**Background**

Packaging converters and sign shops cut and crease board, foam and vinyl on flatbed cutting tables. They run the tables two shifts a day and pay for their own repairs. The table's gantry needs a tool head with an oscillating knife, a creasing wheel and a camera that finds printed marks, so that a sheet is finished in one pass.

**Goals**

- Knife: at least 15,000 strokes a minute, stroke at least 1 mm, material up to 10 mm thick, drag on the blade up to 60 N.
- Creasing force up to 200 N.
- Both tools follow any curve, turning without end at 1,000 rpm or more.
- Each tool lifts at 200 mm/s or more and clears the mat by at least 100 mm. Neither may drop when power fails.
- Each station also accepts other tools of up to 1.5 kg.
- The operator changes a blade within two minutes with one hand key, leaving the knife in the head.

**Constraints**

- 150 heads a year; at most €7,000 each, without the drives in the cabinet.
- At most 420 mm wide, 600 mm deep with its leads, 700 mm high from the mat; at most 25 kg.
- Fixed parts stay at least 75 mm above the mat.
- Gantry carriage: four M8 screws from behind, 240 x 126 mm apart, the lower pair 116 mm above the mat; two 6 mm dowels 80 mm apart on the lower screws' line. The beam runs behind this face; its outline isn't settled.
- Supply: 220 V three-phase servo drives and 24 V in the cabinet, leads by drag chain. No compressed air.
- Exposed metal is earthed to IEC 60204-1.
- Indoors, 10 to 35 °C, with paper and foam dust.
- The maker has a general machine shop with sheet-metal work, welding and coating, and buys castings, mouldings, extrusions, gears, grinding and circuit boards nearby.

The designer's answer:

**What the forces ask of a lift**

Creasing is the heavy case: 200 N upwards at the wheel's rim. The tool axis lies 118 mm in front of the rails' seat and the lift's screw 11 mm behind it, so the moment is 200 x 0.129 = 25.8 N m. Carriages 61.5 mm apart in height turn that into 420 N a pair, 210 N each, against a rating of 11.4 kN. The tool axis also lies 27 mm outboard of the lift's middle, which adds 88 N a pair sideways. Blade drag acts low down, 162 mm below the carriages' middle: 60 x 0.162 = 9.7 N m, or 158 N a pair, and 188 N at the lower one with half the drag itself. Size 15 rails are ample, so the slides and their joints matter more than the rails; how far slides and joints bend is still to be worked out.

**Choosing the layout**

| Question | Chosen | Alternative, and why it loses |
|---|---|---|
| Carrying two tools | Two lifts side by side, tools 294 mm apart | One common lift: the idle tool would drag on the sheet, so it needs its own retraction anyway |
| Lift drive | 12 x 5 ball screw, motor in line | Belt on a 10 mm radius: 0.64 N m gives 64 N, short of 200 N without a reducer |
| Steering | Hollow spindle, toothed belt from a motor beside it | Motor on the tool axis: the knife's drive stands there |
| Knife motor | Stands still while barrel and blade turn | Motor turning with the tool: endless turning would need slip rings |
| Frame | Milled plates, screwed together | Castings: patterns must be paid back over 150 heads a year, and the seats still need milling |

The camera fills the space between the stations and looks down through the open-bottomed centre cover.

**Lifts that stay up**

A 200 W servo gives 0.64 N m. Thrust is 2π x 0.64 / 0.005 x 0.9, about 720 N, against 200 N of creasing. Speed is 3,000 rpm x 5 mm = 250 mm/s. The knife's slide weighs an estimated 6 kg and turns the screw back with only 0.05 N m, which the motor's spring-applied brake must hold; its torque is to be taken from the data sheet.

Two angular-contact bearings at the top take the thrust; the tail bearing floats. The knife travels 160 mm. The wheel hangs 38 mm lower than the blade, so a second support sets its lower buffer 38 mm higher and leaves 122 mm.

An inductive switch finds home across 4.5 mm, a gap that must outlast the buffer's give. Aluminium would shorten the switch's range too much, so each saddle carries a steel target.

**Steering round a working tool**

The blade's edge runs 1.75 mm off the steering axis: 60 N x 1.75 mm = 0.1 N m. A 100 W servo with 0.32 N m drives the spindle 2:1 through 30 and 60 teeth. That gives 0.64 N m before losses and 1,500 rpm.

The spindle turns in two 40 x 52 x 7 bearings 44 mm apart. Blade drag loads the lower one with about 166 N. Both spindles have a 32 mm tool bore, a keying notch and a union collar, so other tools fit either station. A slotted shelf lets the motor slide to tension the belt.

**Driving the blade at 20,000 strokes**

An 80 W brushless motor turns an eccentric of 0.6 mm throw, which gives 1.2 mm of stroke. Peak acceleration is 0.0006 x 2,094² = 2,630 m/s². About 52 g moves, so the shaking force is near 137 N. This is why piston, push rod and connecting rod are 7075 aluminium, and the first two hollow. A counterweight balances half.

The piston doesn't turn but the push rod does. Two thrust ball bearings join them, preloaded by disc springs to an estimated 190 N. The turning side weighs about 36 g and pulls with 95 N, so the joint should stay closed. A shim chosen at assembly sets this preload. A rod on the tool block and a pinched link keep the crank housing from turning.

The blade sits in a bore that backs both its edges. Its M4 set screw is reached through a hole in the barrel, with a 2 mm key.

**What each family is made from**

At 150 a year nothing repays a mould or a die. The cost aim also decides for a rolled screw instead of a ground one, and for mostly the same lift and steering pieces at both stations.

| Pieces | Material | Process, and what it asks |
|---|---|---|
| Main plate, lift bases, side members, saddles, slides, tool blocks, motor stools | Aluminium 6061-T6 | Milled, anodised; rounded pocket corners, few set-ups |
| Spindles, knife barrel, wheel shank, fork, ring nuts, neck nut | Stainless steel 303 | Turned; seats that must run true share a chucking |
| Crank housing and cover | Brass C360 | Milled; chamber open to one side |
| Neck, in which the piston slides | Phosphor bronze | Turned |
| Piston, push rod | Aluminium 7075-T6 | Turned, hard anodised |
| Blade clamp, anvil | 42CrMo4 | Turned from quenched and tempered bar |
| Covers, motor sleeves | Aluminium 5052-H32, 1.52 mm | Laser, bent, powder coated; covers welded |
| Motor plates, pulley flanges; switch targets | Mild steel S235 | Laser cut; turned |

Rails, screws, bearings, servos, belts, couplings, camera and connectors are bought.

**Leads that roll and covers that come off**

The cabinet's leads end at eleven sockets in a tray under the rear cover, and the drag chain bolts to the tray's tongue. The steering motor's leads arch from a clip on the moving sleeve to a clip on the fixed motor stool, and the arch rolls as the slide lifts. The knife's 24 V lead runs outside, from a socket in the front cover to the driver box. The covers' earth leads end in plugs, so both covers come off without undoing a terminal.

**Building and repairing it**

The camera goes onto the main plate first, then lift bases, ball screws and rails, followed by motors, saddles and side members. Tool block and slide are joined on the bench and screwed to the saddle as one. Spindle, steering motor and belt follow, then the tools, and last the tray and covers.

To take out the knife, unplug its lead, loosen the pinch screw and the collar's lock screw, and undo the collar. The wheel's fork and lower collar come off first, then its union collar, and the shank lifts out.

**Check against the brief**

| Target | Verdict |
|---|---|
| 15,000 strokes a minute, 1 mm | Speed under cutting load to be tested, motor rated for 20,000; stroke met, 1.2 mm |
| 10 mm material | Room met: 12.5 mm under the barrel with the blade 0.5 mm into the mat; cut quality to be tested |
| 60 N drag | Carriages and steering torque met; blade bent to about 60 x 8.5 / 0.72 = 708 MPa where its ground edge ends, 1 mm below the clamp, so its carbide's strength must be asked for; blade life to be tested |
| 200 N creasing | Lift thrust met, about 720 N; crease quality to be tested |
| Endless turning, 1,000 rpm | Met, 1,500 rpm |
| Lift 200 mm/s | Met, 250 mm/s |
| 100 mm over the mat | Met: wheel 121 mm, knife 159 mm |
| No drop without power | Brakes fitted; holding to be tested |
| Other tools of 1.5 kg | Met for lifting: 15 N of about 720 N |
| Blade change in two minutes, one key | One key met; time to be tested |
| Camera finds printed marks | Fitted, lens 177 mm over the mat; nearest focus and field to be checked, then tested |
| 420 x 600 x 700 mm | Met with the knife down: about 369 x 532 x 621 mm; how far its slack lead bows forward with the knife up is to be tested |
| 25 kg | Missed: estimated at 28.3 kg |
| Fixed parts 75 mm up | Met, 85 mm under the foot bar |
| Carriage interface | Met: M8 threads 240 x 126 mm apart, lower pair 116 mm up; 6 mm dowel holes 80 mm apart |
| Beam behind the face | Open: tray window and cover notch must be checked against the beam |
| Supply, no air | Met: four 220 V servos, all else on 24 V, nothing on air |
| Earthing | Studs and leads fitted; to be tested |
| Dust, 10 to 35 °C | To be tested, with the screws covered |
| Two shifts a day | Not shown: life of the knife's bearings and bushes must be calculated |
| €7,000 at 150 a year | Not costed, so pieces and work must be priced before release; stock plate, a rolled screw and shared pieces serve it |

The extra mass comes from two complete lifts on stiff plates. Before release, at least 28.3 - 25 = 3.3 kg must come off the main plate, lift bases, slides and covers, which must still bear the creasing and drag loads. The model doesn't have this change yet: it still shows these parts at their full weight.

Other points stay open. The screws are exposed to dust, with wipers only on the carriages; they need covers, and their nuts wipers, which aren't in the model yet. The home switch is sure to 4.86 mm and works at 4.5 mm, so it must be set with a gauge, at most 0.36 mm too wide. The swivel needs its shim measured at every rebuild.

design.py (build123d, millimetres) builds the pieces and their assembly, and ends with product, the parts list, where each made piece names the folder of its shop programs. Its other words: bodies: what moves as one, the first standing still; joins: how the copies of a body hold; joints: a tree, each at 0 in the pose drawn; stops: copies that meet at the end of a range; loops: pins that close a linkage; couples: gears, screws, belts and cables; cables: drawn only; order: each copy with the way it comes from, and how far; show: about six seconds of the product at work; stands: false if it is held, hung or bolted down; mounted: what a wall, door or bench holds; part_of: the larger machine; yearly: how many are made in a year; spec: the ratings, loads, sizes and flows of such a product; drives: what moves each axis; tools: tool points with their payload. Part 1 of 5:

FILE: design.py
"""Tool head of a flatbed cutter: an oscillating knife and a creasing wheel, each with its own lift and steering, and a camera."""

import math

from build123d import *

# x runs across the head, y = 0 is the rails' seat, z = 0 the lowest reach of both tools. Heights in a station are those of a lowered slide.

LEFT, RIGHT, FRONT, BACK, DOWN, UP = (-1, 0, 0), (1, 0, 0), (0, -1, 0), (0, 1, 0), (0, 0, -1), (0, 0, 1)
SIDES = (-1, 1)
LOW = (Align.CENTER, Align.CENTER, Align.MIN)
CUT = Mode.SUBTRACT

# Threads, fits and stock
PITCH = {2.5: 0.45, 3: 0.5, 4: 0.7, 5: 0.8, 6: 1, 8: 1.25}  # ISO 261 coarse
TAP_DRILL = {2.5: 2.05, 3: 2.5, 4: 3.3, 5: 4.2, 6: 5, 8: 6.8}
CLEAR = {2.5: 2.9, 3: 3.4, 4: 4.5, 5: 5.5, 6: 6.6, 8: 9}  # ISO 273 medium
COUNTERBORE = {3: 6.2, 4: 8, 5: 9.5, 6: 11, 8: 15}
CAP_HEAD = {2.5: (4.5, 2), 3: (5.5, 2.5), 4: (7, 3), 5: (8.5, 4), 6: (10, 5)}  # ISO 4762: diameter, key
BUTTON_HEAD = {3: (5.7, 1.65, 2), 4: (7.6, 2.2, 2.5), 5: (9.5, 2.75, 3), 8: (14, 4.4, 5)}  # ISO 7380: diameter, height, key
SUNK_HEAD = {3: (6.72, 2), 4: (8.96, 2.5)}  # ISO 10642: diameter, key
BEARINGS = {"608": (8, 22, 7), "685": (5, 11, 5), "688": (8, 16, 5), "698": (8, 19, 6), "6802": (15, 24, 5), "6808": (40, 52, 7), "7000": (10, 26, 8)}  # ISO 15
CIRCLIPS = {8: (7.6, 0.8, 1.5, 3.2, 2.4, 1.8, 1.2)}  # DIN 471: groove, thickness, width, lugs, gap, holes
LEAD_IN = 0.5
SMALL_SINK = 3.2  # for an M3 head
SLIP = 0.04  # clearance of a sliding fit, off the shaft
PRESS = 0.02  # a hole is reamed this much under a pin that is pressed in, and over one that locates
RING_PRESS = 0.01  # N7 seat of a ball bearing's outer ring, k5 of its inner ring
TIGHT = 0.03  # a press fit that is shaken
BIG_END_PRESS = 0.04  # R7 seat of an outer ring in warm aluminium, under a load that turns
NIP = 0.04  # a spigot is faced this much longer than its measured room, so that it clamps
PRELOAD = 0.12  # an outer spacer is faced this much longer than the inner one: the measured play of its two bearings, and 0.03 more
WASHERS = {4: (4.3, 9, 0.8), 5: (5.3, 10, 1)}  # ISO 7089
NYLON_NUT = (4, 7, 3.2, 5)  # ISO 10511 M4: thread, flats, hexagon's height, height
CLINCH_NUTS = {5: (6.4, 8.7, 2)}  # hole, body, height
FINE, RELIEF_W, UNDERCUT = 1, 1.6, 1.4  # pitch of the fine threads; width of their relief, and how much thinner it is
DOWEL, DOWEL_L = 4, 16  # ISO 2338
SHEET = 1.52  # 16 gauge

# Stations
STROKE = 160
MAT, MAT_CUT, DRAG_Z = 1, 0.5, 4  # top of the table's 4 mm cutting mat, how far the blade goes into it, and where the work drags on the blade
LIFT_X, TOOL_X, TOOL_Y = 120, 147, -118
STATIONS = ((-1, 0), (1, STROKE))  # side and height of the knife and of the wheel station

# Frame
BASE_Z, BASE_H, BASE_W, BASE_T = 101, 289, 106, 32
BASE_TOP = BASE_Z + BASE_H
FRAME_X = LIFT_X + BASE_W / 2
PLATE_T, WINDOW_R = 18, 8
PLATE_BACK = BASE_T + PLATE_T
LIFT_WINDOWS = ((82, 158, 134, 231), (82, 158, 255, 372))
MIDDLE_WINDOWS = ((-64, 64, 128, 213), (-64, 64, 257, 372))
CARRIAGE_BOLT_X, CARRIAGE_BOLT_Z, CARRIAGE_DOWEL_X, CARRIAGE_DOWEL = 120, (117, 243), 40, 6  # face to the gantry carriage
MEMBER_T, MEMBER_Z, MEMBER_H = 7, 90, 490
MEMBER_POST = 28  # above the main plate it is narrower, clear of the louvres
MEMBER_BOLT_Y, MEMBER_BOLT_Z, MEMBER_SINK = 41, (122, 243, 364), 4.6
MEMBER_SCREW_Y, MEMBER_SCREW_Z = 10, (115, 244)
FOOT_W, FOOT_H, END_SCREW_X, HEAD_SINK = 340, 15, 37, 5.5
FOOT_POCKETS, FOOT_POCKET_W, FOOT_POCKET_D = ((-148, -92), (-74, 74), (92, 148)), 24, 11  # underneath
CHANNEL_W, CHANNEL_D = 42, 27
SHOULDER_W, SHOULDER_H = 3, 1.5
SLOT_X, SLOT_Z, SLOT_RUN, SLOT_W, SLOT_SEAT_W, SLOT_SINK = 46.5, (133, 213, 293, 373), 9, 6, 10.5, 6
BASE_SCREW_Z = [z + 3.5 for z in SLOT_Z]
RIBS = [s * LIFT_X + u * SLOT_X for s in SIDES for u in SIDES]
RELIEF_X, RELIEF_LAND, RELIEF_D, POCKET_R = (25, 49), 13, 17.5, 5  # pockets behind the rails

# Size 15 profile rails and carriages
RAIL_X, RAIL_L, RAIL_W, RAIL_H, RAIL_WAIST, RAIL_PITCH, RAIL_SINK = 29, 292, 15, 15, 11, 60, 5.3
RAIL_Z = BASE_Z + RAIL_L / 2
RAIL_SCREW_Z = [125 + RAIL_PITCH * k for k in range(5)]
CARRIAGE_H, CARRIAGE_GAP, CARRIAGE_W, CARRIAGE_L, CARRIAGE_BODY, CARRIAGE_HOLES, CARRIAGE_THREAD = 28, 4.3, 34, 61.4, 39.4, 26, 5
CARRIAGE_Z = (135, 196.5)
OIL_PORT_X, OIL_PORT_Z, OIL_FACE, ELBOW_W, ELBOW_L = 11, 25.5, 1.2 - CARRIAGE_H, 10, 18  # M4 ports in a carriage's upper end cap
CARRIAGE_SCREWS = [(s * RAIL_X + u * CARRIAGE_HOLES / 2, z + v * CARRIAGE_HOLES / 2) for s in SIDES for z in CARRIAGE_Z for u in SIDES for v in SIDES]

# Ball screw 12 x 5 and its bearings
SCREW_Y, SCREW_D, SCREW_LEAD, SCREW_Z, SCREW_L = 11, 12, 5, 165, 229
SCREW_TOP = SCREW_Z + SCREW_L
JOURNAL_D, JOURNAL_L, JOURNAL_THREAD, DRIVE_END_D, DRIVE_END_L, TAIL_D, TAIL_L = 10, 30, 9, 8, 15, 8, 10
NUT_Z, NUT_D, NUT_L, NUT_FLANGE_D, NUT_FLANGE_W, NUT_FLANGE_T, NUT_CIRCLE = 182, 24, 30, 40, 30, 10, 32
NUT_SCREWS = [(NUT_CIRCLE / 2 * math.cos(math.radians(a)), NUT_CIRCLE / 2 * math.sin(math.radians(a))) for a in (30, 150, 210, 330)]
HOUSING_W, HOUSING_Y, HOUSING_NECK_W, NUT_FLOAT = 40, (-14.5, 15.5), 22, 0.4
HOUSING_SCREWS = [(s * 5.5, z) for s in SIDES for z in (189, 205)]
SUPPORT_Z, SUPPORT_H, SUPPORT_FRONT, SUPPORT_SCREW_X, TAIL_FLOAT = 154, 20, -14, 15, 1
BUFFER_D, BUFFER_BORE, BUFFER_H, BUFFER_SINK = 22, 14, 9, 1
THRUST_H, THRUST_EAR_X, THRUST_NOSE_W, THRUST_NOSE_Y, THRUST_SCREW_Y, THRUST_LIP_D = 22, 44, 20, -54, (8, 24), 21
THRUST_RELIEF, THRUST_RELIEF_X, THRUST_RELIEF_Y = 5, 11.5, -10.5  # over rails and carriages, deeper than the buffer gives
STOOL_W, STOOL_H, STOOL_BORE, STOOL_FLOOR, STOOL_SPIGOT, STOOL_SCREW, STOOL_WINDOW, STOOL_CLIP_Z = 60, 70, 44, 4, 2, 22, (-14, 14, 12, 56), 30
STOOL_Z = BASE_TOP + THRUST_H
SLEEVE_RING_D, SLEEVE_RING_H = 14.5, 5.5  # spacer under the lock nut
LOCK_NUT_W, LOCK_NUT_D, LOCK_NUT_H = 16, 20, 8
LOCK_NUT_Z = STOOL_Z - STOOL_SPIGOT + SLEEVE_RING_H
COUPLING_D, COUPLING_L, COUPLING_HUB, SPIDER_BORE = 30, 35, 11, 10  # size 14 jaw coupling: each shaft ends at its hub's inner face
COUPLING_Z = SCREW_TOP + JOURNAL_L + DRIVE_END_L - COUPLING_HUB
LIFT_MOTOR_Z = STOOL_Z + STOOL_H
SWITCH_Y, SWITCH_D, SWITCH_L, SWITCH_GAP = -33, 8, 50, 4.5  # the gap outlasts the buffer's give
SWITCH_CAP_D, SWITCH_CAP_L = 6.5, 4  # the non-flush switch's plastic head
TARGET_D, TARGET_T = 22, 1.5
TARGET_STEM_D, TARGET_STEM_L, TARGET_HOLE_L, TARGET_COLLAR_D, TARGET_COLLAR_H = 4, 5, 5.5, 8, 0.5

# Servos: frame, length, flange, pilot, pilot height, bolt circle, screw, shaft, shaft length
LIFT_SERVO = dict(frame=60, length=116, flange=7, pilot=50, spigot=3, circle=70, screw=5, shaft=14, reach=30)  # 200 W with brake
STEER_SERVO = dict(frame=40, length=92, flange=5.5, pilot=30, spigot=2.5, circle=46, screw=4, shaft=8, reach=25)  # 100 W
PLUG_W, PLUG_OUT, PLUG_FROM_END = 14, 12, (34, 11)  # the servos' power and encoder plugs

# Saddle and slide
SADDLE_Z, SADDLE_W, SADDLE_T, SADDLE_SINK, SLIDE_TOP = 113, 104, 10, 4.3, 215
SLIDE_BACK = -CARRIAGE_H - SADDLE_T
SLIDE_Z, SLIDE_T, SLIDE_SINK, SLIDE_WALL = 80, 24, 7, 6
SLIDE_OUT, SLIDE_LEG_OUT, SLIDE_WING = 57, 43, 74  # from the lift's middle
SLIDE_SCREW_X, SLIDE_SCREW_Z, SLIDE_DOWEL_X, SLIDE_DOWEL_Z, SLIDE_DOWEL_L = 47, (154, 202), 34, 205, 32
SKIRT_T, SKIRT_STEPS = 4, ((133, 6), (154, 33))  # where each step begins, and how far back it reaches
SLIDE_POCKETS = ((-40, 40, 131, 198), (-46, -8, 86, 125))
WING_HOLE = (-69, 89, 5.5)
SLIDE_TAP_X, SLIDE_TAP_Z = -11.5, (98, 115)  # M3, beside the tool block
SWITCH_Z = SLIDE_TOP + TARGET_COLLAR_H + TARGET_T + STROKE + SWITCH_GAP

# Tool block and spindle
BLOCK_Z, BLOCK_W, BLOCK_H, BLOCK_EDGE = 75, 68, 57, 0.6
BLOCK_TOP = BLOCK_Z + BLOCK_H
BLOCK_BACK = SLIDE_BACK - SLIDE_T - TOOL_Y
BLOCK_SCREW_X, BLOCK_DOWEL_X, BLOCK_SCREW_Z, BLOCK_SCREW_SINK = (-25, 7), -9, (88, 120), 11
BLOCK_SIDE_HOLES = ((6, 43, 126, 10), (8, 38, 99, 12))  # thread, y, z, depth: for a presser foot or pointer
BLOCK_SPOT, BLOCK_INNER_SPOT = (9, 27, 86, 4), (4, 48, 93, 3)  # diameter, y, z, depth
BLOCK_FOOT_SCREWS = ((27, 46), (22, 35))
ROD_X, ROD_Y, ROD_D, ROD_SEAT, ROD_TOP, ROD_SET_Z = 25, 30, 4, 18, 245, (126, 119)
SEAT_LIP, SEAT_LIP_D, INNER_LAND_D = 3, 48.5, 43.5
CAP_W, CAP_T, CAP_R, CAP_SINK, CAP_SCREW = 60, 2.66, 8, 3.3, 23
CAP_GAP = 0.3  # the lower bearing stands proud of the recess, so that the cap bears on its outer ring and not on the block
SPINDLE_D, SPINDLE_SEAT_D, SPINDLE_BEARING_W = BEARINGS["6808"]
SPINDLE_BEARING_Z = (BLOCK_Z + CAP_SINK - CAP_GAP, BLOCK_TOP - SEAT_LIP - SPINDLE_BEARING_W)
SPACER_Z = SPINDLE_BEARING_Z[0] + SPINDLE_BEARING_W
SPACER_H = SPINDLE_BEARING_Z[1] - SPACER_Z
SPINDLE_Z, SPINDLE_TOP, SPINDLE_FLANGE_D, SPINDLE_FLANGE_Z, SPINDLE_NOSE_D = 68.5, 160, 54, (72, 74.5), 42
TOOL_D = 32  # H7 tool bore of both spindles
KEY_W, KEY_L, KEY_Z, KEY_DEPTH, HUB_KEY_DEPTH = 4, 10, 137, 2.5, 1.7  # DIN 6885
TOOL_PIN_D, TOOL_PIN_L, TOOL_PIN_Z, TOOL_PIN_OUT, NOTCH_W = 3, 6, 153.5, 18.5, 3.05  # keys a tool to its spindle before the collar's thread can start
TOOL_FLANGE_D, TOOL_FLANGE_T = 38, 3
RING_NUT_D, RING_NUT_H, RING_NUT_HOLES, RING_NUT_HOLE = 56, 6, 8, (3, 3.5)
COLLAR_Z, COLLAR_H, COLLAR_BORE = 154, 12, 33
LOCK_SCREW_ANGLE, LOCK_SCREW_Z, LOCK_SCREW_L, COLLAR_HOLE = 67.5, 3, 8, (4, 4)  # in ring nut and collar
FLAG_R, FLAG_ANGLE, FLAG_TAB = 35.5, 40, (2.9, 17)  # home mark on the pulley's top flange; width of that flange's tab and radius of its tip
STEER_SWITCH, STEER_SWITCH_EARS, STEER_SWITCH_GAP = (8, 18, 8), (21, 11, 5), 0.7  # width, length, height
STEER_SWITCH_SCREW, STEER_SWITCH_RUN, SWITCH_SPACER = (7, 48), 2, (3.2, 6, 10)  # slots set the gap

# Steering belt, HTD 3M
BELT_PITCH, BELT_W, BELT_TEETH, BELT_BACK, BELT_LAND = 3, 9, 90, 0.8, 0.38
BELT_TOOTH = ((0.35, 1.15), (0.65, 0.94), (0.88, 0.55), (1.05, 0))  # half a tooth: along the belt, below the land
PULLEY_TEETH, PINION_TEETH, GROOVE_D, GROOVE_DEPTH = 60, 30, 2.1, 1.28
PULLEY_R, PINION_R = (n * BELT_PITCH / (2 * math.pi) for n in (PULLEY_TEETH, PINION_TEETH))
BELT_SPAN = (BELT_TEETH - (PULLEY_TEETH + PINION_TEETH) / 2) * BELT_PITCH
BELT_CENTRES = (BELT_SPAN + math.sqrt(BELT_SPAN**2 - 8 * (PULLEY_R - PINION_R) ** 2)) / 4
PULLEY_Z = BLOCK_TOP - SEAT_LIP
PULLEY_HUB_D, PULLEY_FLANGE_D, PULLEY_FLANGE_T, TEETH_Z, TEETH_W = 46, 63, 1.5, 135, 10.5
BELT_Z = TEETH_Z + TEETH_W / 2
RING_NUT_Z = TEETH_Z + TEETH_W + SHEET
PINION_HUB_D, PINION_HUB_L, PINION_FLANGE_D, PINION_FLANGE_T, PINION_FACE, PINION_SCREW = 20, 7.5, 32, 1.2, 10.3, 4.5
PINION_TOP = BELT_Z + PINION_FACE / 2 + PINION_FLANGE_T + PINION_HUB_L
STEER_X = TOOL_X - BELT_CENTRES

# Steering motor's shelf, riser, plate and sleeve; x from the tool block's inner face
SHELF_L, SHELF_T, SHELF_SCREW_Y, SHELF_GRIP, SHELF_WINDOW = 61, 13, 18, 22, 14
SHELF_X, SHELF_MOTOR = TOOL_X - BLOCK_W / 2, BELT_CENTRES - BLOCK_W / 2
TENSION_X, TENSION_Y, TENSION_RUN, TENSION_SINK = (36, 52), 28, 3, 4.5
RISER_L, RISER_H, RISER_ROOM = 30, 20, 40
MOTOR_PLATE_T, PLATE_SCREW_Y, PLATE_SCREW_SPAN = 4.76, 29, 31
MOTOR_PLATE_Z = BLOCK_TOP + RISER_H
STEER_MOTOR_Z = MOTOR_PLATE_Z + MOTOR_PLATE_T
SLEEVE_W, SLEEVE_FRONT, SLEEVE_BACK, SLEEVE_H = 62, -22, 32, 184
SLEEVE_X = SHELF_X - SHELF_L + SLEEVE_W / 2

# Oscillating knife
THROW, CONROD_L, CRANK_Z = 0.6, 30, 231  # 1.2 mm stroke
WRIST_Z = CRANK_Z - THROW - CONROD_L
BLADE_W, BLADE_TIP_W, BLADE_T, BLADE_OUT, BLADE_SEAT = 5.5, 3.5, 0.63, 13.5, 13
NOSE_Z, NOSE_D, NOSE_CONE_Z = 13, 25, (27, 30.5)
GROOVE_W, GROOVE_Z, GROOVE_FLOOR = 5, (15, 47), 11.5
CLAMP_D, CLAMP_SCREW_Z, CLAMP_THREAD, CLAMP_THREAD_L, CLAMP_VENT, CLAMP_ROOM = 11.8, 20, 10, 8, 3, 14.5
BLADE_BORE, ANVIL_L = 5.56, 18  # the bore takes the 5.5 x 0.63 shank across its corners
KEY_PIN_L, KEYWAY_FLOOR, KEYWAY_L = 8, 4.2, 10  # a pin in the nose steers the clamp
PUSH_Z = BLADE_OUT + BLADE_SEAT
PUSH_D, PUSH_HOLLOW_L, BUSH_D, BUSH_L, BUSH_Z, BUSH_LIP_D, BARREL_ROOM, OIL_HOLE = 12, 72, 14, 12, (28, 106), 13, 22, (2, 100)
HARD_COAT_PLAY = 0.06  # of push rod and piston, before hard anodising
SWIVEL_Z = BUSH_Z[1] + BUSH_L
THRUST_BEARING, DISC_SPRING, DISC_SPRING_FREE = (5, 10, 4), (5.2, 10, 0.4, 0.5), 0.7  # F5-10M; DIN 2093 B 10 with its fitted height, 190 N
SHOULDER_L, SHOULDER_HEAD, SHOULDER_THREAD_L = 12, (9, 4, 2.5), 8  # precision shoulder screw 5 x 12, M4
SWIVEL_SHIM = (5, 10, 0.2)  # DIN 988; it sets the preload, and is chosen so that the loose stack stands 0.35 to 0.45 proud of the screw's shoulder
SWIVEL_D, SWIVEL_H, SWIVEL_SKIRT, SWIVEL_LIP, SWIVEL_SEAT, SWIVEL_FLATS, SWIVEL_THREAD = 17, 15.5, 1.5, 2.8, 1.2, 14, 14
SWIVEL_LIP_Z = SWIVEL_Z + THRUST_BEARING[2]
PISTON_Z = SWIVEL_LIP_Z + SWIVEL_LIP + SWIVEL_SEAT
PISTON_D, PISTON_FOOT, PISTON_ROOM, PISTON_HOLLOW, PISTON_HOLLOW_L, PISTON_CROWN, PISTON_FORK, WRIST_D = 10, 11, (10.5, 9), 8, 64, 5, 11, 5
NECK_D, NECK_SEAT_D, NECK_BEARING_W = BEARINGS["6802"]
NECK_Z, NECK_SHOULDER, NECK_SPACER_H, NECK_THREAD, NECK_THREAD_L, NECK_LAND_D, NECK_LIP_D = 139, 171.5, 15, 16, 12, 17.5, 21.5
NECK_BEARING_Z = (NECK_SHOULDER - 2 * NECK_BEARING_W - NECK_SPACER_H, NECK_SHOULDER - NECK_BEARING_W)
NECK_NUT_D, NECK_NUT_H, NECK_NUT_FLATS = 20, 7, 18
NECK_FLANGE_D, NECK_FLANGE_T = 42, 2.5
BARREL_TOP, HEAD_PITCH, HEAD_RELIEF, HEAD_THREAD_L = 171.2, 0.75, 1.3, 6  # the barrel ends short of the head ring's lip, which bears on the bearing
HEAD_RING_Z, HEAD_RING_D, HEAD_RING_H, HEAD_RING_TURN, HEAD_SLIT = 166.5, 44, 6.5, 12, 1
HEAD_SCREW_R, HEAD_SCREW_SEAT, HEAD_SCOOP = 19, 4.5, 5
CASE_Z, CASE_W, CASE_H, CASE_D, CASE_STEP_Z, CASE_STEP, CASE_COVER_T = 176, 36, 73, 22, 215, 0.6, 8
CASE_DOWEL_X, CASE_DOWEL_Z, CASE_DOWEL_L = 15, 223, 28
CHAMBER_W, CHAMBER_Z, CHAMBER_R, CRANK_ROOM, CASE_WALL, OIL_SCREW_Z = 23, (192, 244), 3.5, 26, 5.5, 209
CASE_SCREW_X, CASE_SCREW_Z, CASE_TOP_SCREW_X, CASE_TOP_SCREW_Y = 14.75, (197, 243), 4.5, (6.5, -1.5)
CONROD_T, BIG_END_D, BIG_END_LIP, SMALL_END_D, SMALL_BUSH_D, CONROD_W = 5, 23, (17, 1), 10, 7, 6
ECCENTRIC_Y, ECCENTRIC_STEPS, ECCENTRIC_LAND_D, WEIGHT_D, WEIGHT_OFFSET = -4.5, (7.5, 8, 14), 10.4, 18, 2.1  # balances half of what goes up and down
KNIFE_MOTOR_D, KNIFE_MOTOR_L, KNIFE_MOTOR_PILOT, KNIFE_MOTOR_CIRCLE, KNIFE_SHAFT_D, KNIFE_SHAFT_L, SHAFT_FLAT = 32, 60, 12, 22, 5, 26.5, 0.4
KNIFE_MOTOR_Y = -CASE_D / 2
END_DISC_D, END_DISC_T, LEAD_BOSS = 33, 5, (10, 9, 19)
LINK_Z, LINK_T, LINK_H, LINK_Y, LINK_SLOT_Y, LINK_SCREW_Y, LINK_SINK, LINK_PINCH_Y, LINK_SLIT, LINK_SLIT_END = 184.5, 12, 13, (-25, 36), (-18, 8), (-6, 6), 6, 23, 1, 18
BOX_Z, BOX_W, BOX_H, BOX_Y, BOX_WALL, BOX_FRONT_WALL, GLAND_Z = 252, 35, 38, (-91, 18), 2, 6, 273
GLAND_D, GLAND_PITCH, GLAND_THREAD, GLAND_L = 12, 1.5, 6, 19
VENT_Y, VENT_PITCH, VENT_COUNT, VENT_W, VENT_L, VENT_Z = (-15, -64), 6.5, 5, 2, 19, 272
BOX_SCREW_Y, BOX_SCREW_Z = (4, -36), 256
FLOOR_T, FLOOR_SINK, FLOOR_PLAY, BOSS_D, BOSS_H = 8, 3.5, 0.1, 7, 4
LEAD_HOLE_D, LEAD_HOLE, GROMMET_BORE, GROMMET_D, GROMMET_LIP, GROMMET_WEB, GROMMET_ROOM = 8, (2.5, -70), 5, 12, 1.8, 1.5, 14
BOARD_W, BOARD_L, BOARD_T, BOARD_R, BOARD_Y = 30, 60, 1.6, 4, -15
BOARD_PLUGS, BOARD_PLUG_H, BOARD_PLUG_OUT = (-8.6, 5.6), 3.7, 8  # Micro-Fit 3.0 for feed and motor, facing the gland: x, height of the middle, a mated plug's length
TRIMMER, TRIMMER_HOLE = (-11, 17.5), 4  # on the board, and the way to it through the box
BOARD_Z = BOX_Z + FLOOR_T + BOSS_H
BOARD_HOLES = [(s * (BOARD_W / 2 - BOARD_R), y) for s in SIDES for y in (-12.5, BOARD_L / 2 - BOARD_R)]
PEG_D, PEG_IN, PEG_PITCH = 3, 4.7, 4.7  # holes for the headers' pegs

# Creasing tool
SHANK_Z, SHANK_STUB_D, SHANK_STUB_TOP, SHANK_HOLLOW_Z, STEM_THREAD, STEM_PITCH, STEM_THREAD_L = 35, 20, 56, 70, 20, 1.5, 11
SHANK_FLAT, SHANK_FLAT_L, SHANK_SCREW_Z, SHANK_GROOVE = 9, 8, 64, (3, 0.8, 0.4)
SHANK_TOP = SPINDLE_TOP + TOOL_FLANGE_T
STEM_STEPS = ((32, 5), (17, 10), (17, 25), (20, 30), (9, 35), (8, 45))  # diameter, and height over the shank
FORK_Z, FORK_D, FORK_SHOULDER, FORK_NECK_D, FORK_TOP, FORK_GAP, FORK_CROWN, FORK_TIP, FORK_NOTCH, FORK_SCREW_Z = -23, 42, 31, 34, 53, 14, 19, 4, (3, 5), 44
AXLE_Z, AXLE_D, AXLE_L, WHEEL_D, WHEEL_W, WHEEL_RIM, WHEEL_EDGE, WHEEL_HUB_D, WHEEL_LAND_D = -13, 5, 40, 50, 12, 2, 1, 36, 14
SHIM_D, SHIM_T = 10, 0.95  # flange of the sleeve in each bearing
LOWEST = (0, WHEEL_D / 2 - AXLE_Z)  # height of each slide on its lower buffer: the wheel's is set higher by what its rim hangs below the blade

# Front cover
COVER_X = FRAME_X + MEMBER_T  # inside
COVER_Z, COVER_TOP, SEAM_Y, SEAM_GAP = 346, 622, 11, 0.3
OUTER_FRONT, OUTER_R, LEG_FRONT, LEG_R = -79, 9, -3, 3
FLUTE_FRONT, FLUTE_R, MOTOR_FLUTE_X, MOTOR_FLUTE_BACK, CENTRE_X = -165, 13.5, (47, 118), -64, 35
WEB_Y = -115  # floor of the gaps between the flutes
BEVEL_D, BEVEL_H = 9, 14
CENTRE_Z, CENTRE_LIP, CENTRE_WALL_TOP, CENTRE_WALL_BACK = 94, 25, 360, -1
FRONT_COVER_SCREWS = ((5, 282), (5, 429))
SOCKET_D, SOCKET_PLAY, SOCKET_Z, SOCKET_PINS, PLUG_L = 16, 0.2, 584, 12, 33  # GX16
SOCKET_X = sum(MOTOR_FLUTE_X) / 2

# Rear cover and connector tray
REAR_Z, REAR_BACK, REAR_R = 275, 245, 50
REAR_COVER_SCREWS, TRAY_COVER_SCREW = ((37, 282), (20, 418), (20, 564)), (126, 282)
RACK_NOTCH = (53, 79, 303)
LOUVRE_Y, LOUVRE_Z, LOUVRE_L, LOUVRE_W, LOUVRE_PITCH, LOUVRE_ROW, LOUVRE_ROWS = 82, 398, 25, 3.4, 33.5, 9.6, 19
TRAY_Z, TRAY_T, TRAY_LIP, TRAY_SCREW_Z, TRAY_TAB_W, DRIVE_WINDOW = 306, 1.9, 30, 324, 40, (-35, 35, 60, 130)  # the window is for the gantry's pinion drive
PANEL_Y, PANEL_TOP, PANEL_RELIEF, DRIVER_HOLE = 160, 396, (4, 10), 9  # the sockets' upright panel
CHAIN_W, CHAIN_Y, CHAIN_Z, CHAIN_SCREW_X, CHAIN_SCREW_Z = 96, 230, 250, 20, 260  # bracket for the drag chain's end link
TIE_SLOT, TIE_PITCH, TIE_COUNT, TIE_Z = (3, 5), 14, 6, 286  # cable ties hold the chain's leads here
LIFT_SOCKET_X, STEER_SOCKET_X, INNER_SOCKET_X, SOCKET_ROWS, POWER_SOCKET_D = 140, 105, 70, (346, 378), 17  # power below, encoder above
POWER_SOCKETS, ENCODER_SOCKETS = ([(s * x, z) for s in SIDES for x in (LIFT_SOCKET_X, STEER_SOCKET_X)] for z in SOCKET_ROWS)
CAMERA_SOCKET, SWITCH_SOCKET, FEED_SOCKET = (-INNER_SOCKET_X, SOCKET_ROWS[0]), (INNER_SOCKET_X, SOCKET_ROWS[0]), (-INNER_SOCKET_X, SOCKET_ROWS[1])
SMALL_SOCKETS = [FEED_SOCKET, CAMERA_SOCKET, SWITCH_SOCKET, *ENCODER_SOCKETS]
FEED_THREAD, FEED_IN, FEED_PLUG_L, PORT_THREAD, PORT_PLUG_L, PLUG_THREAD_L = 12, 14, 38, 8, 26, 7  # M12 and M8 connectors, IEC 61076-2
HUB, HUB_EAR, HUB_SCREW_X, HUB_PORTS = (116, 30, 18), (12, 8), 52, [15 * (k - 2.5) for k in range(6)]  # the sensors' junction box, on top of the main plate
HUB_Y = BASE_T + PLATE_T / 2

# Camera
CAMERA_Y, CAMERA_Z, CAMERA_W, CAMERA_L, CAMERA_SCREW = -110, 214, 29, 42, 10
LENS_D, LENS_L, C_MOUNT, C_MOUNT_PITCH, C_MOUNT_L = 30, 36, 25.4, 0.794, 4
LIGHT_D, LIGHT_H, LIGHT_GRIP = 60, 20, 10
LIGHT_Z = CAMERA_Z - LENS_L + LIGHT_GRIP + 2 - LIGHT_H
BRACKET_T, BRACKET_R, BRACKET_H, BRACKET_LEFT, BRACKET_FRONT, BRACKET_SCREW_X, BRACKET_RUN = 4.76, 12, 40, -40, -128, (-29, -14), 10
BRACKET_Z = CAMERA_Z + CAMERA_L / 2

# Earthing
STUD_L, STUD_FLANGE_D, STUD_FLANGE_T = 12, 5.5, 1  # M4 weld studs, ISO 13918 PT
LUG_W, LUG_T, LUG_L, LUG_TUBE, LUG_BORE, LUG_BARREL, TOOTHED_T = 8, 1.6, 14, 4.2, 2.6, 7, 0.5
TAB_W, TAB_T, TAB_REACH, TAB_H, TAB_PLUG = 6.3, 0.8, 10, 14, (8, 3.4, 20, 8)  # blade terminal, DIN 46244, and its plug: width, thickness, length, grip
EARTH_X, EARTH_Y, EARTH_REAR_Z, EARTH_ROOF, EARTH_SCREW = (122, 87), 100, 400, (30, -5), (40, 381)

# Cable ways
CLIP_D, CLIP_W, CLIP_T, CLIP_REACH, CLIP_TAIL = 10, 10, 1.2, 13, 5  # P-clips at both ends of a rolling loop
SLEEVE_CLIP_Y, SLEEVE_CLIP_Z, LOOP_TOP, RISE_Y, CROSSING_Z = 11, 172, 507, -69, 418
LOOP_LEADS = ((0, -2.5), (0, 2.5), (3.4, 0))  # where the motor's two leads and the switch's lie in a clip
LEAD_POINTS = ((-84, -221, 566, (0.2, -0.6, -1)), (-54, -248, 480, (0.4, -0.1, -1)), (-2, -264, 351, (0.25, -0.15, -1)), (-20, -280, 268, (-1, -0.2, -0.9)), (-80, -284, 250, LEFT))  # the knife's lead


# ---------------------------------------------------------------- features


def at(x, y, z, way=UP):
    """A place whose z axis points along way."""
    return Plane((x, y, z), z_dir=way).location


def corners(offset):
    return [(u * offset, v * offset) for u in SIDES for v in SIDES]


def on_circle(d):
    """Four holes on a bolt circle, at the corners of a square."""
    return corners(d / 2 / math.sqrt(2))


def slab(x0, x1, y0, y1, z0, z1, mode=Mode.ADD):
    with Locations(((x0 + x1) / 2, (y0 + y1) / 2, (z0 + z1) / 2)):
        Box(abs(x1 - x0), abs(y1 - y0), abs(z1 - z0), mode=mode)


def boss(points, way, d, height, mode=Mode.ADD):
    with Locations(*[at(*p, way) for p in points]):
        Cylinder(d / 2, height, align=LOW, mode=mode)


def drill(points, way, d, depth):
    boss(points, way, d, depth, CUT)


def countersink(points, way, d, depth):
    """A cone of 90 degrees, d across at its mouth."""
    with Locations(*[at(*p, way) for p in points]):
        Cone(d / 2, d / 2 - depth, depth, align=LOW, mode=CUT)


def seat(points, way, d, depth, lead_in=LEAD_IN):
    """A reamed or bored hole with its lead-in."""
    drill(points, way, d, depth)
    countersink(points, way, d + 2 * lead_in, lead_in)


def tap(points, way, size, depth):
    """A blind thread, drilled three pitches deeper."""
    drill(points, way, size, depth)
    drill(points, way, TAP_DRILL[size], depth + 3 * PITCH[size])


def dowel_hole(points, way, d, depth):
    """A blind reamed hole, drilled a little deeper."""
    seat(points, way, d, depth, 0.3)
    drill(points, way, round(d - 0.2, 1), depth + 1)


def counterbore(points, way, size, sink, depth):
    drill(points, way, CLEAR[size], depth)
    drill(points, way, COUNTERBORE[size], sink)


def front(y):
    """The plane at y, with x and z as its axes; it faces the front."""
    return Plane.XZ.offset(-y)


def pockets(plane, limits, radius, depth):
    with BuildSketch(plane) as outline:
        for u0, u1, v0, v1 in limits:
            with Locations(((u0 + u1) / 2, (v0 + v1) / 2)):
                RectangleRounded(abs(u1 - u0), abs(v1 - v0), radius)
    extrude(outline.sketch, amount=depth, mode=CUT)


def slots(plane, centres, run, width, depth, angle=0):
    with BuildSketch(plane) as outline:
        with Locations(*centres):
            SlotCenterToCenter(run, width, rotation=angle)
    extrude(outline.sketch, amount=depth, mode=CUT)


def hexagon(z, flats, height, mode=Mode.ADD):
    with BuildSketch(Plane.XY.offset(z)) as outline:
        RegularPolygon(flats / 2, 6, major_radius=False)
    extrude(outline.sketch, amount=height, mode=mode)


def turned(profile, zero=0):
    """Revolves the corners (diameter, height) or (diameter, height, chamfer) about z; the height zero becomes z = 0."""
    points = [Vector(p[0] / 2, p[1] - zero) for p in profile]
    outline = []
    for k, corner in enumerate(points):
        size = profile[k][2] if len(profile[k]) > 2 else 0
        outline += [corner + (other - corner).normalized() * size for other in (points[k - 1], points[(k + 1) % len(points)])] if size else [corner]
    with BuildSketch(Plane.XZ) as section:
        Polygon(*outline, align=None)
    revolve(section.sketch, axis=Axis.Z)


def ring(bore, outside, height, edge=0.3):
    turned([(bore, 0, edge), (outside, 0, edge), (outside, height, edge), (bore, height, edge)])


def bent(plane, path, radii, thickness, length, side):
    """A bent sheet. One of its faces follows path with the given radii, and the metal lies to that side of it."""
    with BuildSketch(plane) as section:
        with BuildLine():
            FilletPolyline(*path, radius=radii)
            offset(amount=thickness, side=side)
        make_face()
    extrude(section.sketch, amount=length, dir=plane.z_dir)


def handed(part, side):
    """The right-hand piece, or its mirror image for the left."""
    return part if side > 0 else mirror(part, about=Plane.YZ)


# ---------------------------------------------------------------- frame


def make_main_plate():
    """Origin: middle of the front face's lower edge."""
    with BuildPart() as plate:
        slab(-FRAME_X, FRAME_X, 0, PLATE_T, 0, BASE_H)
        windows = [*MIDDLE_WINDOWS, *[(s * x0, s * x1, z0, z1) for s in SIDES for x0, x1, z0, z1 in LIFT_WINDOWS]]
        pockets(front(0), [(x0, x1, z0 - BASE_Z, z1 - BASE_Z) for x0, x1, z0, z1 in windows], WINDOW_R, -PLATE_T)
        tap([(x, 0, z - BASE_Z) for x in RIBS for z in BASE_SCREW_Z], BACK, 5, 11)
        tap([(x, 0, BRACKET_Z - BASE_Z) for x in BRACKET_SCREW_X], BACK, 5, 12)
        tap([(EARTH_SCREW[0], PLATE_T, EARTH_SCREW[1] - BASE_Z)], FRONT, 4, 10)
        tap([(s * HUB_SCREW_X, HUB_Y - BASE_T, BASE_H) for s in SIDES], DOWN, 4, 10)
        tap([(x, PLATE_T, TRAY_SCREW_Z - BASE_Z) for x in RIBS], FRONT, 5, 11)
        drill([(s * CARRIAGE_BOLT_X, 0, z - BASE_Z) for s in SIDES for z in CARRIAGE_BOLT_Z], BACK, 8, PLATE_T)
        seat([(s * CARRIAGE_DOWEL_X, PLATE_T, CARRIAGE_BOLT_Z[0] - BASE_Z) for s in SIDES], FRONT, CARRIAGE_DOWEL, PLATE_T)
        for s in SIDES:
            tap([(s * FRAME_X, MEMBER_BOLT_Y - BASE_T, z - BASE_Z) for z in MEMBER_BOLT_Z], (-s, 0, 0), 8, 16)
    return plate.part


def side_member(side):
    """Origin: lower front corner of the inner face."""
    step = BASE_TOP - MEMBER_Z
    with BuildPart() as member:
        with BuildSketch(Plane.YZ) as face:
            Polygon((0, 0), (PLATE_BACK, 0), (PLATE_BACK, step), (MEMBER_POST, step), (MEMBER_POST, MEMBER_H), (0, MEMBER_H), align=None)
            fillet(face.vertices().sort_by_distance((MEMBER_POST, step, 0))[0], WINDOW_R)
        extrude(amount=MEMBER_T)
        counterbore([(MEMBER_T, MEMBER_BOLT_Y, z - MEMBER_Z) for z in MEMBER_BOLT_Z], LEFT, 8, MEMBER_SINK, MEMBER_T)
        drill([(0, MEMBER_SCREW_Y, z - MEMBER_Z) for z in MEMBER_SCREW_Z], RIGHT, CLEAR[5], MEMBER_T)
        drill([(0, y, z - MEMBER_Z) for y, z in FRONT_COVER_SCREWS + REAR_COVER_SCREWS], RIGHT, 5, MEMBER_T)
    return handed(member.part, side)


def make_left_side_member():
    return side_member(-1)


def make_right_side_member():
    return side_member(1)


def make_foot_bar():
    with BuildPart() as bar:
        slab(-FOOT_W / 2, FOOT_W / 2, 0, BASE_T, 0, FOOT_H)
        pockets(Plane.XY, [(*ends, (BASE_T - FOOT_POCKET_W) / 2, (BASE_T + FOOT_POCKET_W) / 2) for ends in FOOT_POCKETS], WINDOW_R, FOOT_POCKET_D)
        counterbore([(s * LIFT_X + u * END_SCREW_X, BASE_T / 2, 0) for s in SIDES for u in SIDES], UP, 5, HEAD_SINK, FOOT_H)
    return bar.part


# ---------------------------------------------------------------- lifts


def make_lift_base():
    """A channel for the screw between two rail seats. Origin: middle of the seats' lower edge."""
    with BuildPart() as base:
        slab(-BASE_W / 2, BASE_W / 2, 0, BASE_T, 0, BASE_H)
        for s in SIDES:  # the rails lie against these shoulders
            slab(s * (RAIL_X + RAIL_W / 2), s * (RAIL_X + RAIL_W / 2 + SHOULDER_W), -SHOULDER_H, 0, 0, BASE_H)
        slab(-CHANNEL_W / 2, CHANNEL_W / 2, 0, CHANNEL_D, 0, BASE_H, CUT)
        centres = [(s * SLOT_X, z - BASE_Z) for s in SIDES for z in SLOT_Z]
        slots(front(0), centres, SLOT_RUN, SLOT_SEAT_W, -SLOT_SINK, 90)
        slots(front(0), centres, SLOT_RUN, SLOT_W, -BASE_T, 90)
        reliefs = [(s * RELIEF_X[0], s * RELIEF_X[1], a + RELIEF_LAND - BASE_Z, b - RELIEF_LAND - BASE_Z) for s in SIDES for a, b in zip(SLOT_Z, SLOT_Z[1:])]
        pockets(front(BASE_T), reliefs, POCKET_R, RELIEF_D)
        tap([(s * RAIL_X, 0, z - BASE_Z) for s in SIDES for z in RAIL_SCREW_Z], BACK, 4, 8)
        tap([(s * END_SCREW_X, BASE_T / 2, 0) for s in SIDES], UP, 5, 12)
        tap([(s * END_SCREW_X, y, BASE_H) for s in SIDES for y in THRUST_SCREW_Y], DOWN, 5, 10)
        for s in SIDES:
            tap([(s * BASE_W / 2, MEMBER_SCREW_Y, z - BASE_Z) for z in MEMBER_SCREW_Z], (-s, 0, 0), 5, 10)
        support = [(s * SUPPORT_SCREW_X, BASE_T, SUPPORT_Z + SUPPORT_H / 2 + z - BASE_Z) for s in SIDES for z in LOWEST]
        drill(support, FRONT, CLEAR[4], BASE_T - CHANNEL_D)
        countersink(support, FRONT, SUNK_HEAD[4][0], (SUNK_HEAD[4][0] - CLEAR[4]) / 2)
    return base.part


def make_lower_support():
    """Holds the screw's tail bearing, which floats in it, and the lower buffer; the wheel's lift has a second one, higher up, for its buffer. Origin: on the screw's axis, underneath."""
    back = CHANNEL_D - SCREW_Y
    with BuildPart() as support:
        slab(-HOUSING_W / 2, HOUSING_W / 2, SUPPORT_FRONT, back, 0, SUPPORT_H)
        drill([(0, 0, 0)], UP, BUFFER_BORE, SUPPORT_H)
        seat([(0, 0, 0)], UP, BEARINGS["608"][1], SCREW_Z - SUPPORT_Z + TAIL_FLOAT)
        drill([(0, 0, SUPPORT_H)], DOWN, BUFFER_D + 0.2, BUFFER_SINK)
        tap([(s * SUPPORT_SCREW_X, back, SUPPORT_H / 2) for s in SIDES], FRONT, 4, 9)
    return support.part


def make_nut_housing():
    """Its neck passes between the carriages to the saddle; the nut finds its place before it is screwed down. Origin: on the screw's axis, underneath."""
    face = -CARRIAGE_H - SCREW_Y
    with BuildPart() as housing:
        slab(-HOUSING_W / 2, HOUSING_W / 2, *HOUSING_Y, 0, NUT_L)
        slab(-HOUSING_NECK_W / 2, HOUSING_NECK_W / 2, face, HOUSING_Y[0], 0, NUT_L)
        seat([(0, 0, NUT_L)], DOWN, NUT_D + NUT_FLOAT, NUT_L)
        tap([(x, y, NUT_L) for x, y in NUT_SCREWS], DOWN, 4, 12)
        tap([(x, face, z - NUT_Z) for x, z in HOUSING_SCREWS], BACK, 4, 12)
    return housing.part

def make_thrust_block():
    """Seat of the screw's paired bearings, with a nose for the home switch. Origin: on the screw's axis, underneath."""
    w, nose, ear_front, ear_back = STOOL_W / 2, THRUST_NOSE_W / 2, -SCREW_Y, BASE_T - SCREW_Y
    half = [(nose, THRUST_NOSE_Y), (w, -w), (THRUST_EAR_X, ear_front), (THRUST_EAR_X, ear_back), (w, w)]
    floor = SCREW_TOP - BASE_TOP
    with BuildPart() as block:
        with BuildSketch():
            Polygon(*half, *[(-x, y) for x, y in half[::-1]], align=None)
        extrude(amount=THRUST_H)
        drill([(0, 0, 0)], UP, BUFFER_BORE, THRUST_H)
        drill([(0, 0, 0)], UP, BUFFER_D + 0.2, BUFFER_SINK)
        drill([(0, 0, floor - 1)], UP, THRUST_LIP_D, 1)
        seat([(0, 0, THRUST_H)], DOWN, BEARINGS["7000"][1], THRUST_H - floor)
        counterbore([(s * END_SCREW_X, y - SCREW_Y, THRUST_H) for s in SIDES for y in THRUST_SCREW_Y], DOWN, 5, HEAD_SINK, THRUST_H)
        pockets(Plane.XY, [(s * THRUST_RELIEF_X, s * STOOL_W, -2 * STOOL_W, THRUST_RELIEF_Y) for s in SIDES], POCKET_R, THRUST_RELIEF)
        slab(-w, w, THRUST_NOSE_Y, -w, 0, THRUST_RELIEF, CUT)  # free zone round the switch's head
        counterbore([(x, y, 0) for x, y in corners(STOOL_SCREW)], UP, 5, HEAD_SINK + THRUST_RELIEF, THRUST_H)
        drill([(0, SWITCH_Y - SCREW_Y, 0)], UP, SWITCH_D + 0.5, THRUST_H)
    return block.part


def make_motor_stool():
    """Its spigot clamps the thrust bearings' outer rings; a key reaches the coupling's screws through the windows."""
    with BuildPart() as stool:
        Box(STOOL_W, STOOL_W, STOOL_H, align=LOW)
        boss([(0, 0, 0)], DOWN, BEARINGS["7000"][1] - SLIP, STOOL_SPIGOT + NIP)
        drill([(0, 0, -STOOL_SPIGOT - NIP)], UP, THRUST_LIP_D, STOOL_H)
        drill([(0, 0, STOOL_H)], DOWN, STOOL_BORE, STOOL_H - STOOL_FLOOR)
        seat([(0, 0, STOOL_H)], DOWN, LIFT_SERVO["pilot"], LIFT_SERVO["spigot"] + 1)
        pockets(front(-STOOL_W / 2), [STOOL_WINDOW], WINDOW_R, -STOOL_W)
        tap([(x, y, STOOL_H) for x, y in on_circle(LIFT_SERVO["circle"])], DOWN, 5, 11)
        tap([(x, y, 0) for x, y in corners(STOOL_SCREW)], UP, 5, 10)
        drill([(-STOOL_W / 2, 0, STOOL_CLIP_Z)], RIGHT, 4, STOOL_W)  # for the cable clip, at either side
    return stool.part


def make_screw_spacer():
    with BuildPart() as spacer:
        ring(JOURNAL_D + 0.1, SLEEVE_RING_D, SLEEVE_RING_H)
    return spacer.part


def make_saddle():
    """Ties four carriages and the nut housing. Origin: middle of the back face's lower edge."""
    with BuildPart() as saddle:
        slab(-SADDLE_W / 2, SADDLE_W / 2, -SADDLE_T, 0, 0, SLIDE_TOP - SADDLE_Z)
        counterbore([(x, -SADDLE_T, z - SADDLE_Z) for x, z in CARRIAGE_SCREWS + HOUSING_SCREWS], BACK, 4, SADDLE_SINK, SADDLE_T)
        drill([(s * SLIDE_SCREW_X, -SADDLE_T, z - SADDLE_Z) for s in SIDES for z in SLIDE_SCREW_Z], BACK, 5, SADDLE_T)
        seat([(s * SLIDE_DOWEL_X, -SADDLE_T, SLIDE_DOWEL_Z - SADDLE_Z) for s in SIDES], BACK, DOWEL - PRESS, SADDLE_T, 0.3)
        dowel_hole([(0, SWITCH_Y + CARRIAGE_H, SLIDE_TOP - SADDLE_Z)], DOWN, TARGET_STEM_D, TARGET_HOLE_L)
    return saddle.part


def make_switch_target():
    """The steel face that the lift's home switch sees. It is pressed into the saddle up to its collar, which keeps the disc clear of the slide. Origin: under the collar."""
    stem, under, top = TARGET_STEM_D + TIGHT, TARGET_COLLAR_H, TARGET_COLLAR_H + TARGET_T
    with BuildPart() as target:
        turned([(0, -TARGET_STEM_L), (stem, -TARGET_STEM_L, LEAD_IN), (stem, 0), (TARGET_COLLAR_D, 0), (TARGET_COLLAR_D, under), (TARGET_D, under, 0.2), (TARGET_D, top, 0.2), (0, top)])
    return target.part


def slide(side):
    """Carries the tool block; its skirt shields the outer carriages. Origin: on the lift's middle, back face, lower edge."""
    top, step = SLIDE_TOP - SLIDE_Z, SKIRT_STEPS[0][0] - SLIDE_Z
    across = TOOL_X - LIFT_X
    with BuildPart() as part:
        with BuildSketch(front(0)) as face:
            Polygon((-SLIDE_WING, 0), (SLIDE_LEG_OUT, 0), (SLIDE_LEG_OUT, step), (SLIDE_OUT, step), (SLIDE_OUT, top), (-SLIDE_WING, top), align=None)
            fillet(face.vertices().sort_by_distance((SLIDE_LEG_OUT, step, 0))[0], WINDOW_R)
        extrude(amount=SLIDE_T)
        slab(-SLIDE_WING, -SADDLE_W / 2, SLIDE_WALL - SLIDE_T, 0, 0, top, CUT)
        for z, reach in SKIRT_STEPS:
            slab(SLIDE_OUT - SKIRT_T, SLIDE_OUT, 0, reach, z - SLIDE_Z, top)
        pockets(front(0), [(x0, x1, z0 - SLIDE_Z, z1 - SLIDE_Z) for x0, x1, z0, z1 in SLIDE_POCKETS], WINDOW_R, SLIDE_T - SLIDE_WALL)
        counterbore([(s * SLIDE_SCREW_X, -SLIDE_T, z - SLIDE_Z) for s in SIDES for z in SLIDE_SCREW_Z], BACK, 5, SLIDE_SINK, SLIDE_T)
        counterbore([(across + x, 0, z - SLIDE_Z) for x in BLOCK_SCREW_X for z in BLOCK_SCREW_Z], FRONT, 6, BLOCK_SCREW_SINK, SLIDE_T)
        seat([(s * SLIDE_DOWEL_X, -SLIDE_T, SLIDE_DOWEL_Z - SLIDE_Z) for s in SIDES], BACK, DOWEL + PRESS, SLIDE_T, 0.3)
        dowel_hole([(across + BLOCK_DOWEL_X, -SLIDE_T, z - SLIDE_Z) for z in BLOCK_SCREW_Z], BACK, DOWEL + PRESS, DOWEL_L / 2 + 1)
        drill([(WING_HOLE[0], -SLIDE_T, WING_HOLE[1] - SLIDE_Z)], BACK, WING_HOLE[2], SLIDE_WALL)
        drill([(SLIDE_TAP_X, -SLIDE_T, z - SLIDE_Z) for z in SLIDE_TAP_Z], BACK, 3, SLIDE_WALL)
    return handed(part.part, side)


def make_left_slide():
    return slide(-1)


def make_right_slide():
    return slide(1)


# ---------------------------------------------------------------- steering


def tool_block(side):
    """Both bearings go into one bore, from below. Origin: on the spindle's axis, underneath."""
    w = BLOCK_W / 2
    with BuildPart() as block:
        slab(-w, w, -w, BLOCK_BACK, 0, BLOCK_H)
        chamfer(block.edges().filter_by(Axis.Z).group_by(Axis.Y)[0], BLOCK_EDGE)
        cap = CAP_W / 2 + 0.3
        pockets(Plane.XY, [(-cap, cap, -cap, cap)], CAP_R, CAP_SINK)
        drill([(0, 0, 0)], UP, SEAT_LIP_D, BLOCK_H)
        seat([(0, 0, CAP_SINK)], UP, SPINDLE_SEAT_D, BLOCK_H - CAP_SINK - SEAT_LIP + PRELOAD / 2)
        tap([(x, y, CAP_SINK) for x, y in corners(CAP_SCREW)], UP, 3, 6.5)
        tap([(x, y, 0) for x, y in BLOCK_FOOT_SCREWS], UP, 5, 10)
        tap([(x, BLOCK_BACK, z - BLOCK_Z) for x in BLOCK_SCREW_X for z in BLOCK_SCREW_Z], FRONT, 6, 14)
        dowel_hole([(BLOCK_DOWEL_X, BLOCK_BACK, z - BLOCK_Z) for z in BLOCK_SCREW_Z], FRONT, DOWEL - PRESS, DOWEL_L / 2 + 1)
        tap([(-w, s * SHELF_SCREW_Y, BLOCK_H - SHELF_T / 2) for s in SIDES], RIGHT, 5, 9)
        tap([(s * STEER_SWITCH_SCREW[0], STEER_SWITCH_SCREW[1], BLOCK_H) for s in SIDES], DOWN, 3, 6)
        dowel_hole([(ROD_X, ROD_Y, BLOCK_H)], DOWN, ROD_D + 0.03, ROD_SEAT + 1)
        tap([(w, ROD_Y, z - BLOCK_Z) for z in ROD_SET_Z], LEFT, 4, w - ROD_X - 1)
        for size, y, z, depth in BLOCK_SIDE_HOLES:
            tap([(w, y, z - BLOCK_Z)], LEFT, size, depth)
        drill([(w, BLOCK_SPOT[1], BLOCK_SPOT[2] - BLOCK_Z)], LEFT, BLOCK_SPOT[0], BLOCK_SPOT[3])
        drill([(-w, BLOCK_INNER_SPOT[1], BLOCK_INNER_SPOT[2] - BLOCK_Z)], RIGHT, BLOCK_INNER_SPOT[0], BLOCK_INNER_SPOT[3])
    return handed(block.part, side)


def make_left_tool_block():
    return tool_block(-1)


def make_right_tool_block():
    return tool_block(1)


def make_bearing_cap():
    screws = [(x, y, 0) for x, y in corners(CAP_SCREW)]
    with BuildPart() as cap:
        with BuildSketch():
            RectangleRounded(CAP_W, CAP_W, CAP_R)
            Circle(SEAT_LIP_D / 2, mode=CUT)
        extrude(amount=CAP_T)
        drill(screws, UP, CLEAR[3], CAP_T)
        countersink(screws, UP, SUNK_HEAD[3][0], (SUNK_HEAD[3][0] - CLEAR[3]) / 2)
    return cap.part


def make_spindle():
    """Hollow; the keyway drives it, and the notch in its rim turns the tool and the home flag. The thread is M40 x 1."""
    low, high = SPINDLE_FLANGE_Z
    relief, slim = RING_NUT_Z - 1, SPINDLE_D - SLIP
    with BuildPart() as spindle:
        turned([(TOOL_D, SPINDLE_Z, LEAD_IN), (SPINDLE_NOSE_D, SPINDLE_Z), (SPINDLE_FLANGE_D, low), (SPINDLE_FLANGE_D, high, 0.3), (INNER_LAND_D, high),
                (INNER_LAND_D, SPINDLE_BEARING_Z[0]), (SPINDLE_D, SPINDLE_BEARING_Z[0]), (SPINDLE_D, PULLEY_Z), (slim, PULLEY_Z + 1), (slim, relief),
                (SPINDLE_D - 1.6, relief), (SPINDLE_D - 1.6, relief + 2), (SPINDLE_D, relief + 2), (SPINDLE_D, SPINDLE_TOP, 0.8), (TOOL_D, SPINDLE_TOP, LEAD_IN)], SPINDLE_Z)
        slots(front(KEY_DEPTH - SPINDLE_D / 2), [(0, KEY_Z - SPINDLE_Z)], KEY_L - KEY_W, KEY_W, KEY_DEPTH, 90)
        slots(front(0), [(0, SPINDLE_TOP - SPINDLE_Z)], 2 * (SPINDLE_TOP - TEETH_Z - TEETH_W), NOTCH_W, SPINDLE_D, 90)
    return spindle.part


def make_inner_spacer():
    with BuildPart() as spacer:
        ring(SPINDLE_D + 0.1, INNER_LAND_D, SPACER_H)
    return spacer.part


def make_outer_spacer():
    """Longer than the inner one: it preloads the bearings, and the cap clamps it."""
    with BuildPart() as spacer:
        ring(SEAT_LIP_D, SPINDLE_SEAT_D - 0.1, SPACER_H + PRELOAD)
    return spacer.part


def belt_grooves(pitch_radius, teeth, z, width):
    with BuildSketch(Plane.XY.offset(z)) as grooves:
        with PolarLocations(pitch_radius - BELT_LAND - GROOVE_DEPTH + GROOVE_D / 2, teeth):
            Circle(GROOVE_D / 2)
    extrude(grooves.sketch, amount=width, mode=CUT)


def make_spindle_pulley():
    """60 teeth HTD 3M."""
    tips, flange, top = 2 * (PULLEY_R - BELT_LAND), TEETH_Z - PULLEY_FLANGE_T, TEETH_Z + TEETH_W
    with BuildPart() as pulley:
        turned([(SPINDLE_D, PULLEY_Z, LEAD_IN), (PULLEY_HUB_D, PULLEY_Z, 0.3), (PULLEY_HUB_D, flange), (PULLEY_FLANGE_D, flange), (PULLEY_FLANGE_D, TEETH_Z),
                (tips, TEETH_Z), (tips, top), (SPINDLE_D, top, LEAD_IN)], PULLEY_Z)
        belt_grooves(PULLEY_R, PULLEY_TEETH, TEETH_Z - PULLEY_Z, TEETH_W)
        slab(-KEY_W / 2, KEY_W / 2, -SPINDLE_D / 2 - HUB_KEY_DEPTH, 0, 0, top - PULLEY_Z, CUT)
    return pulley.part


def make_pulley_flange():
    """Steel: its lobe is the steering's home flag, and its tab lies in the spindle's notch."""
    (tab_w, tab_r), spread = FLAG_TAB, 2 * FLAG_R * math.tan(math.radians(FLAG_ANGLE / 2))
    with BuildPart() as flange:
        with BuildSketch():
            Circle(FLAG_R)
            Polygon((0, 0), (spread, 2 * FLAG_R), (-spread, 2 * FLAG_R), align=None, mode=Mode.INTERSECT)
            Circle(PULLEY_FLANGE_D / 2)
            Circle(SPINDLE_D / 2 + 0.15, mode=CUT)
            with Locations((0, -tab_r)):
                Rectangle(tab_w, SPINDLE_D / 2 + 1 - tab_r, align=(Align.CENTER, Align.MAX))
        extrude(amount=SHEET)
    return flange.part


def lock_screw_hole():
    way = Vector(RIGHT).rotate(Axis.Z, LOCK_SCREW_ANGLE)
    drill([way * (SPINDLE_D / 2 - 1) + Vector(0, 0, LOCK_SCREW_Z)], way, 3, RING_NUT_D)


def make_ring_nut():
    """M40 x 1, drilled for a pin spanner; a brass-tipped screw locks it."""
    with BuildPart() as nut:
        ring(SPINDLE_D, RING_NUT_D, RING_NUT_H, LEAD_IN)
        for k in range(RING_NUT_HOLES):
            way = Vector(RIGHT).rotate(Axis.Z, 360 * k / RING_NUT_HOLES)
            drill([way * RING_NUT_D / 2 + Vector(0, 0, RING_NUT_H / 2)], -way, *RING_NUT_HOLE)
        lock_screw_hole()
    return nut.part


def make_tool_collar():
    """A union nut, M40 x 1, that draws the tool's flange onto the spindle; tightened and locked like the ring nut."""
    lip, top = SPINDLE_TOP + TOOL_FLANGE_T, COLLAR_Z + COLLAR_H
    with BuildPart() as collar:
        turned([(SPINDLE_D, COLLAR_Z, LEAD_IN), (RING_NUT_D, COLLAR_Z, LEAD_IN), (RING_NUT_D, top, 1), (COLLAR_BORE, top, 0.3), (COLLAR_BORE, lip),
                (SPINDLE_D + 0.6, lip), (SPINDLE_D + 0.6, lip - 2), (SPINDLE_D, lip - 2)], COLLAR_Z)
        drill([(RING_NUT_D / 2, 0, COLLAR_H / 2)], LEFT, *COLLAR_HOLE)
        lock_screw_hole()
    return collar.part


def make_shelf():
    """The riser slides in its slots to tension the belt. Origin: middle of the lower edge that meets the tool block."""
    with BuildPart() as shelf:
        slab(0, SHELF_L, -BLOCK_W / 2, BLOCK_W / 2, 0, SHELF_T)
        drill([(SHELF_MOTOR, 0, 0)], UP, SHELF_WINDOW, SHELF_T)
        centres = [(x, s * TENSION_Y) for x in TENSION_X for s in SIDES]
        slots(Plane.XY, centres, TENSION_RUN, COUNTERBORE[4], TENSION_SINK)
        slots(Plane.XY, centres, TENSION_RUN, CLEAR[4], SHELF_T)
        counterbore([(SHELF_L, s * SHELF_SCREW_Y, SHELF_T / 2) for s in SIDES], LEFT, 5, SHELF_L - SHELF_GRIP, SHELF_L)
    return shelf.part
